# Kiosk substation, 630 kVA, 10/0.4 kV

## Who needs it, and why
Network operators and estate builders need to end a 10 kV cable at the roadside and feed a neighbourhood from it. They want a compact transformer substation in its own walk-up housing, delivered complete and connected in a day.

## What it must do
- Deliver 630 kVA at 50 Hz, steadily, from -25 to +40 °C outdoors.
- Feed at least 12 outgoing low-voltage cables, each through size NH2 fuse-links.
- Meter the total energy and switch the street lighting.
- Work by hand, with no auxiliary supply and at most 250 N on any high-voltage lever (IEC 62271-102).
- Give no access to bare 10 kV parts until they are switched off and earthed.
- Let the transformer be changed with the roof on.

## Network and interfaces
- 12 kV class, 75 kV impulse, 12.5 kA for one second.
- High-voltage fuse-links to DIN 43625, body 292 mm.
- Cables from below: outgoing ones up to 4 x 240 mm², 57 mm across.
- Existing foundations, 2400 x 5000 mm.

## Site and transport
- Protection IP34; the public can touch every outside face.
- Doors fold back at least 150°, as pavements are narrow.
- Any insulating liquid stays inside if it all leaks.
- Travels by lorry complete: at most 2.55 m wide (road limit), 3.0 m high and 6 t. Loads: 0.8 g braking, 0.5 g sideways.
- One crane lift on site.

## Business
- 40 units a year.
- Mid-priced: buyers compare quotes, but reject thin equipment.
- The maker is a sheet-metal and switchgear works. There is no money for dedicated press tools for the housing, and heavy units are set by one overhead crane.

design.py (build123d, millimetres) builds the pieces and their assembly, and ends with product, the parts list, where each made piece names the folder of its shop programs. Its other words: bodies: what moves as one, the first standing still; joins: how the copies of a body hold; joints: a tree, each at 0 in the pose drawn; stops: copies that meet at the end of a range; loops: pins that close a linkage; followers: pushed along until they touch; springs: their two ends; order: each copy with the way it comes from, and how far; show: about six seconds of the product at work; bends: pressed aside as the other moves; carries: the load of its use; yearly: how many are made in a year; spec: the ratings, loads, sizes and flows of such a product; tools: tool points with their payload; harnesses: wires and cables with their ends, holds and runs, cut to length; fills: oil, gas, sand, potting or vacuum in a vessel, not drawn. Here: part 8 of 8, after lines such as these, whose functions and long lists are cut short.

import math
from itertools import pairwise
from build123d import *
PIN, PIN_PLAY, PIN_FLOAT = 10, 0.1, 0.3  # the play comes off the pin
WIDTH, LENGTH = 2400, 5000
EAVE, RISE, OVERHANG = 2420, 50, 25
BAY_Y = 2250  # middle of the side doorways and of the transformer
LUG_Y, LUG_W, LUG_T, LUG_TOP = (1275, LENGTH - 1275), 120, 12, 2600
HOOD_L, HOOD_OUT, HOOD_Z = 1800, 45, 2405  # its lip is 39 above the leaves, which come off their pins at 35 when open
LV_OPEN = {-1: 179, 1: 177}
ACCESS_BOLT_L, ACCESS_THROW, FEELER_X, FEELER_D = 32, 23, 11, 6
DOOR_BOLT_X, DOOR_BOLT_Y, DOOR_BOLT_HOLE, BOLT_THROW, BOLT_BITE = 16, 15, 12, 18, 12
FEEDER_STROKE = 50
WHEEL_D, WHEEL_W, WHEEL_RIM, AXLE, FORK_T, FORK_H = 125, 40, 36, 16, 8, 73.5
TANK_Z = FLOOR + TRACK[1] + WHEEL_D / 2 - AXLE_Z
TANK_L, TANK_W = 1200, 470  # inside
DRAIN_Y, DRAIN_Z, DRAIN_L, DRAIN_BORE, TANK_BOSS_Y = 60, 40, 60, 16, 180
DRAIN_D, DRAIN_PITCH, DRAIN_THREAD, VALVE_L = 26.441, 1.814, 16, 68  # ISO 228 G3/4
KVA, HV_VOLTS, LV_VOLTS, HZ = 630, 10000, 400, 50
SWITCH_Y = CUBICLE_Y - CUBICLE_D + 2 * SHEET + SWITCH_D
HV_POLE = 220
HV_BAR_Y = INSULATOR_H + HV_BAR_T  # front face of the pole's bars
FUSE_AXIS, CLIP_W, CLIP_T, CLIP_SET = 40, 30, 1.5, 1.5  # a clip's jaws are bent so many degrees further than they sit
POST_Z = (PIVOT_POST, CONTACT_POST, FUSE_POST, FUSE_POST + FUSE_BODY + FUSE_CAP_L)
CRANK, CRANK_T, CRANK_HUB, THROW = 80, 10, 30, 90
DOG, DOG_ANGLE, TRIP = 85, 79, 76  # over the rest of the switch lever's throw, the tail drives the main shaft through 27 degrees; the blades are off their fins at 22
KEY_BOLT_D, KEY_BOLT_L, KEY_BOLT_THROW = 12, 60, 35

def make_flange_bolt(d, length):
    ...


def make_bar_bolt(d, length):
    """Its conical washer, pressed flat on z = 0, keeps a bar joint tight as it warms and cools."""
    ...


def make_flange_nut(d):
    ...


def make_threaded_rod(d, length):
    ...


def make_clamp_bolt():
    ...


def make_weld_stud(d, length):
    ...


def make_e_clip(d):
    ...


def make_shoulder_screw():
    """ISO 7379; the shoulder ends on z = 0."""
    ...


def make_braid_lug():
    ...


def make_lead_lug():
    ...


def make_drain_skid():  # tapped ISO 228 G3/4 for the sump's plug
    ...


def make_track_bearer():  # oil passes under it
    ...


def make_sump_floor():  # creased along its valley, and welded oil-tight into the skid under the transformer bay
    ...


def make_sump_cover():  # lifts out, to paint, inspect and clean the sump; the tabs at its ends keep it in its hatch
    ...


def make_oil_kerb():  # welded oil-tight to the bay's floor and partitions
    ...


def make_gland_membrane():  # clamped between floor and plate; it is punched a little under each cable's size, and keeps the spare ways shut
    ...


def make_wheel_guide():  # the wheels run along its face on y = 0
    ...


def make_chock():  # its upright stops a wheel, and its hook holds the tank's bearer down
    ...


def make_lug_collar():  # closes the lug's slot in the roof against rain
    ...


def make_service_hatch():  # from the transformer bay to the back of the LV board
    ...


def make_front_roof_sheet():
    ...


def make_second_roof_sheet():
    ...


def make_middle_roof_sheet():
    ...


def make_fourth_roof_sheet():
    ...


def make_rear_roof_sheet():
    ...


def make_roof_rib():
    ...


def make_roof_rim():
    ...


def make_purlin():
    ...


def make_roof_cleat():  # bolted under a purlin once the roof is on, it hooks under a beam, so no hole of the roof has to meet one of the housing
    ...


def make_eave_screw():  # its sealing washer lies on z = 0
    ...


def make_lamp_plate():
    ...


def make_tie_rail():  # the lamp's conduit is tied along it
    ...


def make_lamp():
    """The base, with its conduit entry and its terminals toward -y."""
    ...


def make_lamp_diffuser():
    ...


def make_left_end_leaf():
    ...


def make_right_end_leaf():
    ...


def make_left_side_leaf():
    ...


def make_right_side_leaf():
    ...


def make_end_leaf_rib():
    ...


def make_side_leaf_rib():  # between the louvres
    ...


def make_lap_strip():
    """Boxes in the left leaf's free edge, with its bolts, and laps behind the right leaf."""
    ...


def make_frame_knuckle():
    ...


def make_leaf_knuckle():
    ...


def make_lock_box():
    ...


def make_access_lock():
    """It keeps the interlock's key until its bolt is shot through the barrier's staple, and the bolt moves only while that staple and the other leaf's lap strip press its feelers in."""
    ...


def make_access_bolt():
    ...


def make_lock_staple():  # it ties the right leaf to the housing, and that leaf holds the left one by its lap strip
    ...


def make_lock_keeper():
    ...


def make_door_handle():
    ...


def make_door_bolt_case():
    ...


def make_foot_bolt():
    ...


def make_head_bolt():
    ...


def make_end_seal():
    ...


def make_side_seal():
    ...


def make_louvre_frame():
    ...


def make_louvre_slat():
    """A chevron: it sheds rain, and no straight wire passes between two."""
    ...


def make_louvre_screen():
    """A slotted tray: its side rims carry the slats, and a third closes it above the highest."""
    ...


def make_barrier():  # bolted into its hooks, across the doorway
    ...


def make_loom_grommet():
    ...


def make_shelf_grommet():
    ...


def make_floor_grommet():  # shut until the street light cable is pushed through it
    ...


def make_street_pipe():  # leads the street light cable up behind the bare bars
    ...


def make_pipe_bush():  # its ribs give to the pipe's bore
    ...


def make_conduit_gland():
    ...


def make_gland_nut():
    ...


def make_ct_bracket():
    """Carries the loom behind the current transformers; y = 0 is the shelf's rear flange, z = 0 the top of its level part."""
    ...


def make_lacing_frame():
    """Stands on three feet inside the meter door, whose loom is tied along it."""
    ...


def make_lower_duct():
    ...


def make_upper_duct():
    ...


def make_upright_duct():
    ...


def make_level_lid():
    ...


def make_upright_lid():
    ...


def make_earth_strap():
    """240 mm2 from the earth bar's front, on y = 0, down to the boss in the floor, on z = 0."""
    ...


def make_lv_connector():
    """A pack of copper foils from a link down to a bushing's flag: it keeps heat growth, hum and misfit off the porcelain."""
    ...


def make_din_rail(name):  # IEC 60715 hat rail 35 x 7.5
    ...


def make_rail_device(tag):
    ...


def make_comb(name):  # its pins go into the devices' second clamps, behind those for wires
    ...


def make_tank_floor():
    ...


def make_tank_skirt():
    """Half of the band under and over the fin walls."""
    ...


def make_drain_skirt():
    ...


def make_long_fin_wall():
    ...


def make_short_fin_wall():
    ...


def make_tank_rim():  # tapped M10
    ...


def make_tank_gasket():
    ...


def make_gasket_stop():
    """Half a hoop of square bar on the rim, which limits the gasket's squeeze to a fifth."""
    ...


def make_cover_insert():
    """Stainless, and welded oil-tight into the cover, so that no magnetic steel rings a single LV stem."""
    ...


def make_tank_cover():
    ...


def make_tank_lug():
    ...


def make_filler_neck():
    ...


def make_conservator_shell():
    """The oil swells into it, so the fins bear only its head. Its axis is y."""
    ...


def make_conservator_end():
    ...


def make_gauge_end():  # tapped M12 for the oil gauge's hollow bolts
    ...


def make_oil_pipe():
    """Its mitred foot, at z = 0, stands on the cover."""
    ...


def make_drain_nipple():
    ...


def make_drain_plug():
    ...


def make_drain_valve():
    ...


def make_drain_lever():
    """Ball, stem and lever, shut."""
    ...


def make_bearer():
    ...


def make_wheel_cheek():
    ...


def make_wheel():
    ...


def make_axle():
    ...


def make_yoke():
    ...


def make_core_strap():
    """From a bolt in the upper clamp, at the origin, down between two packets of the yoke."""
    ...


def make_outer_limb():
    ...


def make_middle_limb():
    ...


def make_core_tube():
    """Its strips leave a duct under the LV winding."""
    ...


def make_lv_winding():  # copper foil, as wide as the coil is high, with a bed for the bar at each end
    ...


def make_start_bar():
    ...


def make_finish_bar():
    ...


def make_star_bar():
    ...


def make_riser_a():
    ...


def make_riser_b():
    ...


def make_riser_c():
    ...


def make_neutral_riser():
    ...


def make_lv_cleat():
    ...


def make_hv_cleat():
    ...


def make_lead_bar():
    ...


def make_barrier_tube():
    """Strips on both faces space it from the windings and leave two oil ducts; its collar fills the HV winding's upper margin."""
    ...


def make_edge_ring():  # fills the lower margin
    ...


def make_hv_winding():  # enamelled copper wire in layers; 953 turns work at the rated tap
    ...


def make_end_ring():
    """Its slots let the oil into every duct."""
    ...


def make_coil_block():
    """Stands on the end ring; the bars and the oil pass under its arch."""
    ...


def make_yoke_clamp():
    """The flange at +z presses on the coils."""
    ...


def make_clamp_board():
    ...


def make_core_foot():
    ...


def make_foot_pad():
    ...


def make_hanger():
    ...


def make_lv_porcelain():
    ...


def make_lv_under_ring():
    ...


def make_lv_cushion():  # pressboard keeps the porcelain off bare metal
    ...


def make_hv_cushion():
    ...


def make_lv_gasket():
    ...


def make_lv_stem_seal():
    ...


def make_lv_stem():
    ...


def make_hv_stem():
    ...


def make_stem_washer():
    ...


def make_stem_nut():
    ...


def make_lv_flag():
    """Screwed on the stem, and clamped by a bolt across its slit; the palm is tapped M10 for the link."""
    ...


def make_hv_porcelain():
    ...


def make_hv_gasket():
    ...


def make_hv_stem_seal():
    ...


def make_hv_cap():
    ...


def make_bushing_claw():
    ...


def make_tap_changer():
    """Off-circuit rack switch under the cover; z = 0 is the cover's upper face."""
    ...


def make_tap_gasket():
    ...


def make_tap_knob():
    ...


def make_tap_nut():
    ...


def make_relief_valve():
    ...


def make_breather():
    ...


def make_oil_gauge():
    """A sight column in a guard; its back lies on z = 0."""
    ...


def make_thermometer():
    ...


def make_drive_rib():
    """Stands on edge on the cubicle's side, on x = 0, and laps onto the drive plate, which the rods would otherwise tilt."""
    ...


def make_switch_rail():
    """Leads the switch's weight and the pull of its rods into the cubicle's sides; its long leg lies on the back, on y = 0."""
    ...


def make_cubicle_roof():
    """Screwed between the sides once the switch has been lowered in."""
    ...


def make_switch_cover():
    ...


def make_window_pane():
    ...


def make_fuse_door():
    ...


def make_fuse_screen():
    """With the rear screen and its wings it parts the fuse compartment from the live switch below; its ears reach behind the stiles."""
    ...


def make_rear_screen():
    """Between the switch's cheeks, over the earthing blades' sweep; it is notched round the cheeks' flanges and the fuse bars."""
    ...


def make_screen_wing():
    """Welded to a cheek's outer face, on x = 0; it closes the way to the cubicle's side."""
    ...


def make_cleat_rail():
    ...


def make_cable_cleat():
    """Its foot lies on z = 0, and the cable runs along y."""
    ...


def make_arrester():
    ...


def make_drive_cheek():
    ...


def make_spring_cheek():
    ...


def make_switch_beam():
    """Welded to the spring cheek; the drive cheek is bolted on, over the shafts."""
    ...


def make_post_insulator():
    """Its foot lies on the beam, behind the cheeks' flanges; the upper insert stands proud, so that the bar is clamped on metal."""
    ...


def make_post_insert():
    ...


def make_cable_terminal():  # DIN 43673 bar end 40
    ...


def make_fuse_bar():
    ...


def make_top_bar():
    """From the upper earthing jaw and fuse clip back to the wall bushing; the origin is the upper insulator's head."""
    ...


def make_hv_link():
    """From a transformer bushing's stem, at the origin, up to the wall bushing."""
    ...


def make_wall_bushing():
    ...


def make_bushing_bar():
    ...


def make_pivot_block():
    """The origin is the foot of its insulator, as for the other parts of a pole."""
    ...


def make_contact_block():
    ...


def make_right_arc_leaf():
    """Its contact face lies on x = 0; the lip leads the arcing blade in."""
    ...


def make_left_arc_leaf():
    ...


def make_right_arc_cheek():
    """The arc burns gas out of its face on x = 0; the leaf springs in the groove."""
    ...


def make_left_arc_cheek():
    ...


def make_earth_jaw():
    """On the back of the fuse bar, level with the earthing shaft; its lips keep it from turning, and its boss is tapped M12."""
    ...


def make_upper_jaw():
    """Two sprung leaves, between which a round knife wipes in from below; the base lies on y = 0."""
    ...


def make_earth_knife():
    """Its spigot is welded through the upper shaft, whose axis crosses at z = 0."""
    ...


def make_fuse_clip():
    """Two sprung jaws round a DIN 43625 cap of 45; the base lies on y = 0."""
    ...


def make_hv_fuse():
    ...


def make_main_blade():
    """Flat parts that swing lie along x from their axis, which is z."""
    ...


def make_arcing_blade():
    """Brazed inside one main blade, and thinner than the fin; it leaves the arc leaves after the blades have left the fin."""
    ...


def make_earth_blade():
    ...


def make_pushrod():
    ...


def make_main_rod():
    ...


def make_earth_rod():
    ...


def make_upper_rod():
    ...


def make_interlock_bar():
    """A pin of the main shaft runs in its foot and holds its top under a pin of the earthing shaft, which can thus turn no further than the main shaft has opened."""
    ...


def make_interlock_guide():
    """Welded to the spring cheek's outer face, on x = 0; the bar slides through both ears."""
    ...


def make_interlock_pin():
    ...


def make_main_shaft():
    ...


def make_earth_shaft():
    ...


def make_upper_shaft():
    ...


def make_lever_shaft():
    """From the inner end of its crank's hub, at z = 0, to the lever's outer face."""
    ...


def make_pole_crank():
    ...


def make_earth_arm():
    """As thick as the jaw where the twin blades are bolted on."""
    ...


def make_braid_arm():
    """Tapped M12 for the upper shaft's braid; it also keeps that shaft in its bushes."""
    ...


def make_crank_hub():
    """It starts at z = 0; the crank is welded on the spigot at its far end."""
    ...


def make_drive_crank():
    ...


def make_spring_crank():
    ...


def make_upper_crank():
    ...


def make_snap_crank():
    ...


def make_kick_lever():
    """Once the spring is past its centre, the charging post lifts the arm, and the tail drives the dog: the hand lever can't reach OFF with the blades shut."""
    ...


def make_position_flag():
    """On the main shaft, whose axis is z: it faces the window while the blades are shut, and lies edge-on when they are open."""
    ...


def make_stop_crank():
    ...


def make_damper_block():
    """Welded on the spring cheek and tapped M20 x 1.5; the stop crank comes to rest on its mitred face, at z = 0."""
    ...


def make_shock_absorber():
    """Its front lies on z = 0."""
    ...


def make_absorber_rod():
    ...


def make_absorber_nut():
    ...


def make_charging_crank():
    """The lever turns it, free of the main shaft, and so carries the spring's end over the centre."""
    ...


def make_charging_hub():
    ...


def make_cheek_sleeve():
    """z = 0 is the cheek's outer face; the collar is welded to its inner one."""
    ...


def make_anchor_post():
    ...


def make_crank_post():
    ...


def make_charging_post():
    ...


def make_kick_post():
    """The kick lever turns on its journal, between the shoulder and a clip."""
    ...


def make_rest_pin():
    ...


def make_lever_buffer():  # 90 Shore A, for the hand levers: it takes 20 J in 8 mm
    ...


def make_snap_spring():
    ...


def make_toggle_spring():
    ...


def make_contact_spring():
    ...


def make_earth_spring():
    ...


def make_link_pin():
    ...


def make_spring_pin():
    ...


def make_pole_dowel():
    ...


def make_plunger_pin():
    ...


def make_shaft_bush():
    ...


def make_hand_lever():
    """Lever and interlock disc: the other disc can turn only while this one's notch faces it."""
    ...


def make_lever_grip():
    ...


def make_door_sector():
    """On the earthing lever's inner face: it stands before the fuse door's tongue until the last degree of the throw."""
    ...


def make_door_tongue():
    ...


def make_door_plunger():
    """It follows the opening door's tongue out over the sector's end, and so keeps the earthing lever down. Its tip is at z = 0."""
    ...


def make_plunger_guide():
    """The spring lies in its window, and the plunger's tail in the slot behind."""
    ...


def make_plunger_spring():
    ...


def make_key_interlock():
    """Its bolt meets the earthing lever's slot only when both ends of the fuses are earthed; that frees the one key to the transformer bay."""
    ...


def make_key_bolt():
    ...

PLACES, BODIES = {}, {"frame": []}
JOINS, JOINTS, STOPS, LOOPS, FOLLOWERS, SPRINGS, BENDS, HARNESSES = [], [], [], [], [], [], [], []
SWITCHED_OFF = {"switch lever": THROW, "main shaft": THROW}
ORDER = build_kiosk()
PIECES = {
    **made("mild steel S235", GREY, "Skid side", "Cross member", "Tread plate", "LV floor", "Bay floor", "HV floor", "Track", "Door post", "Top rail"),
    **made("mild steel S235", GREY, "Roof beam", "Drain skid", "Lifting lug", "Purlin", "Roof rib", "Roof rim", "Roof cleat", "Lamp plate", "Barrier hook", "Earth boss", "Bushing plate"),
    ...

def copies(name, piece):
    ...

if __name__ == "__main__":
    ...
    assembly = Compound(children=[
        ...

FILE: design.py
        *copies("Lever buffer", make_lever_buffer()),  # Lever buffer
        *copies("Spring cheek", make_spring_cheek()),  # Spring cheek
        *copies("Anchor post", make_anchor_post()),  # Anchor post
        *copies("Shaft bush", make_shaft_bush()),  # Shaft bush
        *copies("Switch beam", make_switch_beam()),  # Switch beam
        *copies("Main shaft", make_main_shaft()),  # Main shaft
        *copies("Pole crank", make_pole_crank()),  # Pole crank
        *copies("Earth shaft", make_earth_shaft()),  # Earth shaft
        *copies("Earth arm", make_earth_arm()),  # Earth arm
        *copies("Earth blade", make_earth_blade()),  # Earth blade
        *copies("Braid lug", make_braid_lug()),  # Braid lug
        *copies("Drive cheek", make_drive_cheek()),  # Drive cheek
        *copies("Nut M12", make_flange_nut(12)),  # Nut M12
        *copies("Crank hub", make_crank_hub()),  # Crank hub
        *copies("Drive crank", make_drive_crank()),  # Drive crank
        *copies("Spring pin", make_spring_pin()),  # Spring pin
        *copies("Spring crank", make_spring_crank()),  # Spring crank
        *copies("Crank post", make_crank_post()),  # Crank post
        *copies("Toggle spring", make_toggle_spring()),  # Toggle spring
        *copies("Post insert", make_post_insert()),  # Post insert
        *copies("Post insulator", make_post_insulator()),  # Post insulator
        *copies("Cable terminal", make_cable_terminal()),  # Cable terminal
        *copies("Fuse bar", make_fuse_bar()),  # Fuse bar
        *copies("Pivot block", make_pivot_block()),  # Pivot block
        *copies("Contact block", make_contact_block()),  # Contact block
        *copies("Bolt M12x30", make_flange_bolt(12, 30)),  # Bolt M12x30
        *copies("Earth jaw", make_earth_jaw()),  # Earth jaw
        *copies("Bolt M8x12", make_flange_bolt(8, 12)),  # Bolt M8x12
        *copies("Left arc leaf", make_left_arc_leaf()),  # Left arc leaf
        *copies("Left arc cheek", make_left_arc_cheek()),  # Left arc cheek
        *copies("Right arc leaf", make_right_arc_leaf()),  # Right arc leaf
        *copies("Right arc cheek", make_right_arc_cheek()),  # Right arc cheek
        *copies("Bolt M6x30", make_flange_bolt(6, 30)),  # Bolt M6x30
        *copies("Main blade", make_main_blade()),  # Main blade
        *copies("Arcing blade", make_arcing_blade()),  # Arcing blade
        *copies("Contact spring", make_contact_spring()),  # Contact spring
        *copies("Shoulder screw", make_shoulder_screw()),  # Shoulder screw
        *copies("Pushrod", make_pushrod()),  # Pushrod
        *copies("Link pin", make_link_pin()),  # Link pin
        *copies("E-clip 8", make_e_clip(PIN)),  # E-clip 8
        *copies("Hand lever", make_hand_lever()),  # Hand lever
        *copies("Lever shaft", make_lever_shaft()),  # Lever shaft
        *copies("Lever grip", make_lever_grip()),  # Lever grip
        *copies("Main rod", make_main_rod()),  # Main rod
        *copies("Earth rod", make_earth_rod()),  # Earth rod
        *copies("Key interlock", make_key_interlock()),  # Key interlock
        *copies("Key bolt", make_key_bolt()),  # Key bolt
        *copies("Arrester", make_arrester()),  # Arrester
        *copies("Fuse screen", make_fuse_screen()),  # Fuse screen
        *copies("Cubicle roof", make_cubicle_roof()),  # Cubicle roof
        *copies("Bushing bar", make_bushing_bar()),  # Bushing bar
        *copies("Wall bushing", make_wall_bushing()),  # Wall bushing
        *copies("Bolt M6x25", make_flange_bolt(6, 25)),  # Bolt M6x25
        *copies("Top bar", make_top_bar()),  # Top bar
        *copies("Fuse clip", make_fuse_clip()),  # Fuse clip
        *copies("HV fuse", make_hv_fuse()),  # HV fuse
        *copies("Switch cover", make_switch_cover()),  # Switch cover
        *copies("Window pane", make_window_pane()),  # Window pane
        *copies("Fuse door", make_fuse_door()),  # Fuse door
        *copies("Tank floor", make_tank_floor()),  # Tank floor
        *copies("Bearer", make_bearer()),  # Bearer
        *copies("Wheel cheek", make_wheel_cheek()),  # Wheel cheek
        *copies("Drain skirt", make_drain_skirt()),  # Drain skirt
        *copies("Tank skirt", make_tank_skirt()),  # Tank skirt
        *copies("Long fin wall", make_long_fin_wall()),  # Long fin wall
        *copies("Short fin wall", make_short_fin_wall()),  # Short fin wall
        *copies("Tank rim", make_tank_rim()),  # Tank rim
        *copies("Gasket stop", make_gasket_stop()),  # Gasket stop
        *copies("Drain nipple", make_drain_nipple()),  # Drain nipple
        *copies("Drain valve", make_drain_valve()),  # Drain valve
        *copies("Drain lever", make_drain_lever()),  # Drain lever
        *copies("Drain plug", make_drain_plug()),  # Drain plug
        *copies("Wheel", make_wheel()),  # Wheel
        *copies("Axle", make_axle()),  # Axle
        *copies("E-clip 12", make_e_clip(AXLE)),  # E-clip 12
        *copies("Yoke", make_yoke()),  # Yoke
        *copies("Middle limb", make_middle_limb()),  # Middle limb
        *copies("Outer limb", make_outer_limb()),  # Outer limb
        *copies("Clamp board", make_clamp_board()),  # Clamp board
        *copies("Yoke clamp", make_yoke_clamp()),  # Yoke clamp
        *copies("Clamp bolt", make_clamp_bolt()),  # Clamp bolt
        *copies("Nut M16", make_flange_nut(16)),  # Nut M16
        *copies("Core foot", make_core_foot()),  # Core foot
        *copies("Start bar", make_start_bar()),  # Start bar
        *copies("LV winding", make_lv_winding()),  # LV winding
        *copies("Finish bar", make_finish_bar()),  # Finish bar
        *copies("Core tube", make_core_tube()),  # Core tube
        *copies("Barrier tube", make_barrier_tube()),  # Barrier tube
        *copies("HV winding", make_hv_winding()),  # HV winding
        *copies("Edge ring", make_edge_ring()),  # Edge ring
        *copies("End ring", make_end_ring()),  # End ring
        *copies("Coil block", make_coil_block()),  # Coil block
        *copies("Tie rod", make_threaded_rod(16, 630)),  # Tie rod
        *copies("Core strap", make_core_strap()),  # Core strap
        *copies("Bolt M6x10", make_flange_bolt(6, 10)),  # Bolt M6x10
        *copies("Star bar", make_star_bar()),  # Star bar
        *copies("Riser A", make_riser_a()),  # Riser A
        *copies("Riser B", make_riser_b()),  # Riser B
        *copies("Riser C", make_riser_c()),  # Riser C
        *copies("Neutral riser", make_neutral_riser()),  # Neutral riser
        *copies("LV cleat", make_lv_cleat()),  # LV cleat
        *copies("HV cleat", make_hv_cleat()),  # HV cleat
        *copies("Tank cover", make_tank_cover()),  # Tank cover
        *copies("Hanger", make_hanger()),  # Hanger
        *copies("Tank lug", make_tank_lug()),  # Tank lug
        *copies("Filler neck", make_filler_neck()),  # Filler neck
        *copies("Stud M10x45", make_weld_stud(10, 45)),  # Stud M10x45
        *copies("LV gasket", make_lv_gasket()),  # LV gasket
        *copies("LV porcelain", make_lv_porcelain()),  # LV porcelain
        *copies("LV stem", make_lv_stem()),  # LV stem
        *copies("LV stem seal", make_lv_stem_seal()),  # LV stem seal
        *copies("Stem washer", make_stem_washer()),  # Stem washer
        *copies("Stem nut", make_stem_nut()),  # Stem nut
        *copies("LV cushion", make_lv_cushion()),  # LV cushion
        *copies("LV under ring", make_lv_under_ring()),  # LV under ring
        *copies("LV flag", make_lv_flag()),  # LV flag
        *copies("Bolt M10x50", make_flange_bolt(10, 50)),  # Bolt M10x50
        *copies("HV gasket", make_hv_gasket()),  # HV gasket
        *copies("HV porcelain", make_hv_porcelain()),  # HV porcelain
        *copies("Bushing claw", make_bushing_claw()),  # Bushing claw
        *copies("HV stem", make_hv_stem()),  # HV stem
        *copies("HV cushion", make_hv_cushion()),  # HV cushion
        *copies("Brass nut", make_flange_nut(12)),  # Brass nut
        *copies("HV stem seal", make_hv_stem_seal()),  # HV stem seal
        *copies("HV cap", make_hv_cap()),  # HV cap
        *copies("Tap changer", make_tap_changer()),  # Tap changer
        *copies("Tap knob", make_tap_knob()),  # Tap knob
        *copies("Tap nut", make_tap_nut()),  # Tap nut
        *copies("Oil gauge", make_oil_gauge()),  # Oil gauge
        *copies("Thermometer", make_thermometer()),  # Thermometer
        *copies("Relief valve", make_relief_valve()),  # Relief valve
        *copies("Lead lug", make_lead_lug()),  # Lead lug
        *copies("Tank gasket", make_tank_gasket()),  # Tank gasket
        *copies("Chock", make_chock()),  # Chock
        *copies("HV link", make_hv_link()),  # HV link
        *copies("Barrier", make_barrier()),  # Barrier
        *copies("Purlin", make_purlin()),  # Purlin
        *copies("Front roof sheet", make_front_roof_sheet()),  # Front roof sheet
        *copies("Second roof sheet", make_second_roof_sheet()),  # Second roof sheet
        *copies("Middle roof sheet", make_middle_roof_sheet()),  # Middle roof sheet
        *copies("Fourth roof sheet", make_fourth_roof_sheet()),  # Fourth roof sheet
        *copies("Rear roof sheet", make_rear_roof_sheet()),  # Rear roof sheet
        *copies("Roof rib", make_roof_rib()),  # Roof rib
        *copies("Roof rim", make_roof_rim()),  # Roof rim
        *copies("Roof cleat", make_roof_cleat()),  # Roof cleat
        *copies("Lamp plate", make_lamp_plate()),  # Lamp plate
        *copies("Lamp", make_lamp()),  # Lamp
        *copies("Lug collar", make_lug_collar()),  # Lug collar
        *copies("End seal", make_end_seal()),  # End seal
        *copies("Left end leaf", make_left_end_leaf()),  # Left end leaf
        *copies("End leaf rib", make_end_leaf_rib()),  # End leaf rib
        *copies("Lock keeper", make_lock_keeper()),  # Lock keeper
        *copies("Foot bolt case", make_door_bolt_case()),  # Foot bolt case
        *copies("Foot bolt", make_foot_bolt()),  # Foot bolt
        *copies("Head bolt case", make_door_bolt_case()),  # Head bolt case
        *copies("Head bolt", make_head_bolt()),  # Head bolt
        *copies("Lap strip", make_lap_strip()),  # Lap strip
        *copies("Frame knuckle", make_frame_knuckle()),  # Frame knuckle
        *copies("Leaf knuckle", make_leaf_knuckle()),  # Leaf knuckle
        *copies("Right end leaf", make_right_end_leaf()),  # Right end leaf
        *copies("Door handle", make_door_handle()),  # Door handle
        *copies("Lock box", make_lock_box()),  # Lock box
        *copies("Side seal", make_side_seal()),  # Side seal
        *copies("Left side leaf", make_left_side_leaf()),  # Left side leaf
        *copies("Side leaf rib", make_side_leaf_rib()),  # Side leaf rib
        *copies("Louvre screen", make_louvre_screen()),  # Louvre screen
        *copies("Louvre slat", make_louvre_slat()),  # Louvre slat
        *copies("Louvre frame", make_louvre_frame()),  # Louvre frame
        *copies("Right side leaf", make_right_side_leaf()),  # Right side leaf
        *copies("Track bearer", make_track_bearer()),  # Track bearer
        *copies("Sump floor", make_sump_floor()),  # Sump floor
        *copies("Wheel guide", make_wheel_guide()),  # Wheel guide
        *copies("Oil kerb", make_oil_kerb()),  # Oil kerb
        *copies("Earth strap", make_earth_strap()),  # Earth strap
        *copies("Service hatch", make_service_hatch()),  # Service hatch
        *copies("LV connector", make_lv_connector()),  # LV connector
        *copies("Cover insert", make_cover_insert()),  # Cover insert
        *copies("Tap gasket", make_tap_gasket()),  # Tap gasket
        *copies("Foot pad", make_foot_pad()),  # Foot pad
        *copies("Cleat rail", make_cleat_rail()),  # Cleat rail
        *copies("Cable cleat", make_cable_cleat()),  # Cable cleat
        *copies("Plunger guide", make_plunger_guide()),  # Plunger guide
        *copies("Plunger spring", make_plunger_spring()),  # Plunger spring
        *copies("Door plunger", make_door_plunger()),  # Door plunger
        *copies("Plunger pin", make_plunger_pin()),  # Plunger pin
        *copies("Door sector", make_door_sector()),  # Door sector
        *copies("Door tongue", make_door_tongue()),  # Door tongue
        *copies("Cheek sleeve", make_cheek_sleeve()),  # Cheek sleeve
        *copies("Charging hub", make_charging_hub()),  # Charging hub
        *copies("Charging crank", make_charging_crank()),  # Charging crank
        *copies("Charging post", make_charging_post()),  # Charging post
        *copies("Snap crank", make_snap_crank()),  # Snap crank
        *copies("Snap spring", make_snap_spring()),  # Snap spring
        *copies("Stop crank", make_stop_crank()),  # Stop crank
        *copies("Earth spring", make_earth_spring()),  # Earth spring
        *copies("Upper shaft", make_upper_shaft()),  # Upper shaft
        *copies("Earth knife", make_earth_knife()),  # Earth knife
        *copies("Braid arm", make_braid_arm()),  # Braid arm
        *copies("Upper crank", make_upper_crank()),  # Upper crank
        *copies("Upper rod", make_upper_rod()),  # Upper rod
        *copies("Upper jaw", make_upper_jaw()),  # Upper jaw
        *copies("Pole dowel", make_pole_dowel()),  # Pole dowel
        *copies("Access lock", make_access_lock()),  # Access lock
        *copies("Access bolt", make_access_bolt()),  # Access bolt
        *copies("Test block", make_rail_device("XT")),  # Test block
        *copies("Auxiliary fuses", make_rail_device("F1")),  # Auxiliary fuses
        *copies("Neutral block", make_rail_device("XN")),  # Neutral block
        *copies("Bolt M10x35", make_flange_bolt(10, 35)),  # Bolt M10x35
        *copies("Bar bolt M12x35", make_bar_bolt(12, 35)),  # Bar bolt M12x35
        *copies("Drain skid", make_drain_skid()),  # Drain skid
        *copies("Sump cover", make_sump_cover()),  # Sump cover
        *copies("Gland membrane", make_gland_membrane()),  # Gland membrane
        *copies("Eave screw", make_eave_screw()),  # Eave screw
        *copies("Lock staple", make_lock_staple()),  # Lock staple
        *copies("Conservator shell", make_conservator_shell()),  # Conservator shell
        *copies("Conservator end", make_conservator_end()),  # Conservator end
        *copies("Gauge end", make_gauge_end()),  # Gauge end
        *copies("Oil pipe", make_oil_pipe()),  # Oil pipe
        *copies("Breather", make_breather()),  # Breather

        *copies("Rear screen", make_rear_screen()),  # Rear screen
        *copies("Screen wing", make_screen_wing()),  # Screen wing
        *copies("Interlock bar", make_interlock_bar()),  # Interlock bar
        *copies("Interlock guide", make_interlock_guide()),  # Interlock guide
        *copies("Interlock pin", make_interlock_pin()),  # Interlock pin
        *copies("Kick lever", make_kick_lever()),  # Kick lever
        *copies("Kick post", make_kick_post()),  # Kick post
        *copies("Rest pin", make_rest_pin()),  # Rest pin
        *copies("Position flag", make_position_flag()),  # Position flag
        *copies("Damper block", make_damper_block()),  # Damper block
        *copies("Shock absorber", make_shock_absorber()),  # Shock absorber
        *copies("Absorber rod", make_absorber_rod()),  # Absorber rod
        *copies("Absorber nut", make_absorber_nut()),  # Absorber nut
        *copies("Switch rail", make_switch_rail()),  # Switch rail
        *copies("Drive rib", make_drive_rib()),  # Drive rib
        *copies("Tie rail", make_tie_rail()),  # Tie rail
        *copies("Lacing frame", make_lacing_frame()),  # Lacing frame
        *copies("CT bracket", make_ct_bracket()),  # CT bracket
        *copies("Street light pipe", make_street_pipe()),  # Street light pipe
        *copies("Lead bar", make_lead_bar()),  # Lead bar
        *copies("Short DIN rail", make_din_rail("Short DIN rail")),  # Short DIN rail
        *copies("Earth block", make_rail_device("XE")),  # Earth block
        *copies("Service terminals", make_rail_device("X1")),  # Service terminals
        *copies("Fuse comb", make_comb("Fuse comb")),  # Fuse comb
        *copies("Breaker comb", make_comb("Breaker comb")),  # Breaker comb
        *copies("Lower duct", make_lower_duct()),  # Lower duct
        *copies("Upper duct", make_upper_duct()),  # Upper duct
        *copies("Upright duct", make_upright_duct()),  # Upright duct
        *copies("Level lid", make_level_lid()),  # Level lid
        *copies("Upright lid", make_upright_lid()),  # Upright lid
        *copies("Loom grommet", make_loom_grommet()),  # Loom grommet
        *copies("Shelf grommet", make_shelf_grommet()),  # Shelf grommet
        *copies("Floor grommet", make_floor_grommet()),  # Floor grommet
        *copies("Pipe bush", make_pipe_bush()),  # Pipe bush
        *copies("Conduit gland", make_conduit_gland()),  # Conduit gland
        *copies("Gland nut", make_gland_nut()),  # Gland nut
        *copies("Lamp diffuser", make_lamp_diffuser()),  # Lamp diffuser
    ])

product = {
    "name": "Kiosk transformer substation 630 kVA, 10/0.4 kV",
    "yearly": 40,
    "pieces": PIECES,
    "bodies": BODIES,
    "joins": JOINS,
    "joints": JOINTS,
    "stops": STOPS,
    "loops": LOOPS,
    "followers": FOLLOWERS,
    "springs": SPRINGS,
    "bends": BENDS,
    # 10 kV, 36 A: site cable, terminals with arresters, load-break switch, fuses, wall bushings, links, HV stems, delta windings with tap changer.
    # 400 V, 909 A: star windings with their bars, risers, LV stems, flags, connectors, links, air breaker, droppers, phase bars, fuse-switches, site cables.
    # 400/230 V, 32 A from the bars on 10 mm2, with neutral block XN and earth block XE: surge protector F2 and auxiliary fuses F1 on one comb; behind F1, on another,
    #   control breaker Q1 (C6, 1.5 mm2) through terminals X1 to voltmeter switch, voltmeter and meter;
    #   street light breaker Q2 (C25, 6 mm2) to contactor K1 and terminals X2, which take the site's cable with its two cores for the light sensor;
    # 5 A from the current transformers, on two wires each, through the test block, where they are earthed: one set to the ammeters, one to the meter.
    # Earth: neutral bar by its link to the earth bar, and that by its strap (240 mm2, 20 kA) to the welded housing, which has two bosses outside;
    #   tank, arresters and earthing shaft on 95 mm2 (12.5 kA for 1 s), the upper shaft on 16 mm2, every door on its own lead.
    "harnesses": HARNESSES,
    "order": ORDER,
    "show": [
        {"move": {"light switch": 90}, "seconds": 0.2},
        {"light": True, "seconds": 0.2},
        {"move": {"HV right door": 120, "meter door": 65, "feeder 5": FEEDER_STROKE, "feeder 8": FEEDER_STROKE, "charging lever": 60}, "seconds": 1},
        {"move": {"HV left door": 120, "switch lever": TRIP, "meter door": 0, "charging lever": 0}, "seconds": 0.9},
        {"move": SWITCHED_OFF, "seconds": 0.1},
        {"move": {"earthing lever": THROW, "feeder 5": 0, "feeder 8": 0}, "seconds": 0.7},
        {"move": {"key bolt": KEY_BOLT_THROW}, "seconds": 0.2},
        {"move": {"near bay lock": ACCESS_THROW}, "seconds": 0.2},
        {"move": {"fuse door": 90, "near bay right door": 120, "LV left door": -LV_OPEN[-1]}, "seconds": 1.4},
        {"move": {"near bay left door": 165, "LV foot bolt": BOLT_THROW, "LV head bolt": BOLT_THROW, "LV right door": -LV_OPEN[1]}, "seconds": 1.4},
        {"move": {"LV lock": 90}, "seconds": 0.4},
    ],
    "fills": [{"in": "Tank floor-1", "of": "mineral oil", "litres": 477}, {"in": "Conservator shell-1", "of": "mineral oil", "litres": 20}],  # at 20 C
    "carries": [{"on": ["Tread plate-1", "Tread plate-2"], "newtons": 1500}],
    "spec": {
        "size": [LENGTH + 2 * OVERHANG, WIDTH + 2 * HOOD_OUT, LUG_TOP],  # with the doors shut
        "grams": 4600000,
        "volts": HV_VOLTS,
        "amps": 36.4,
        "hz": HZ,
        "ka": 12.5,
        "bil_kv": 75,
        "watts_lost": 8100,
        "cooling": "ONAN",
        "hot": {"Cabinet heater-1": 85},
        "ip": "IP34",
        "mates": [
            ["HV fuse-1", "HV fuse 292"],
            ["Fuse clip-1", "HV clips 292", [-HV_POLE, SWITCH_Y + HV_BAR_Y + FUSE_AXIS, sum(POST_Z[2:]) / 2], [0, 0, 1]],
            ["LV fuse-1", "NH2 fuse"],
            ["Cable terminal-1", "bar end 40"],
            ["DIN rail-1", "DIN rail"],
            ["Meter door-1", "cutout 72"],
            ["Tank cover-1", "tank hole 24/250"],
            ["Cover insert-1", "tank hole 1/1250"],
        ],
        "flows": [
            {
                "of": "oil", "bar": 0.3, "bore": 15, "open": {"drain valve": 90}, "shut": {"drain valve": 0},
                "in": [TANK_L / 2 + 10, BAY_Y + DRAIN_Y, TANK_Z + DRAIN_Z],
                "out": [TANK_L / 2 + DRAIN_L + VALVE_L - 30, BAY_Y + DRAIN_Y, TANK_Z + DRAIN_Z],
            },
        ],
        "work": [
            {"drive": "switch lever", "by": "arm", "out": "charging crank", "travel": 135},
            {"drive": "main shaft", "by": "spring", "out": "blade B", "travel": 50},
            {"drive": "earthing lever", "by": "arm", "out": "earth shaft", "travel": THROW},
            {"drive": "earthing lever", "by": "arm", "out": "upper shaft", "travel": THROW},
        ],
        "loads": [{"joint": lever, "newtons": 250} for lever in ("switch lever", "earthing lever")],  # IEC 62271-102
        "swap": {"pull": [0, -1, 0], "grip": "Feeder lid-1", "release": "feeder 1", "live": True, "tools": False},
    },
}
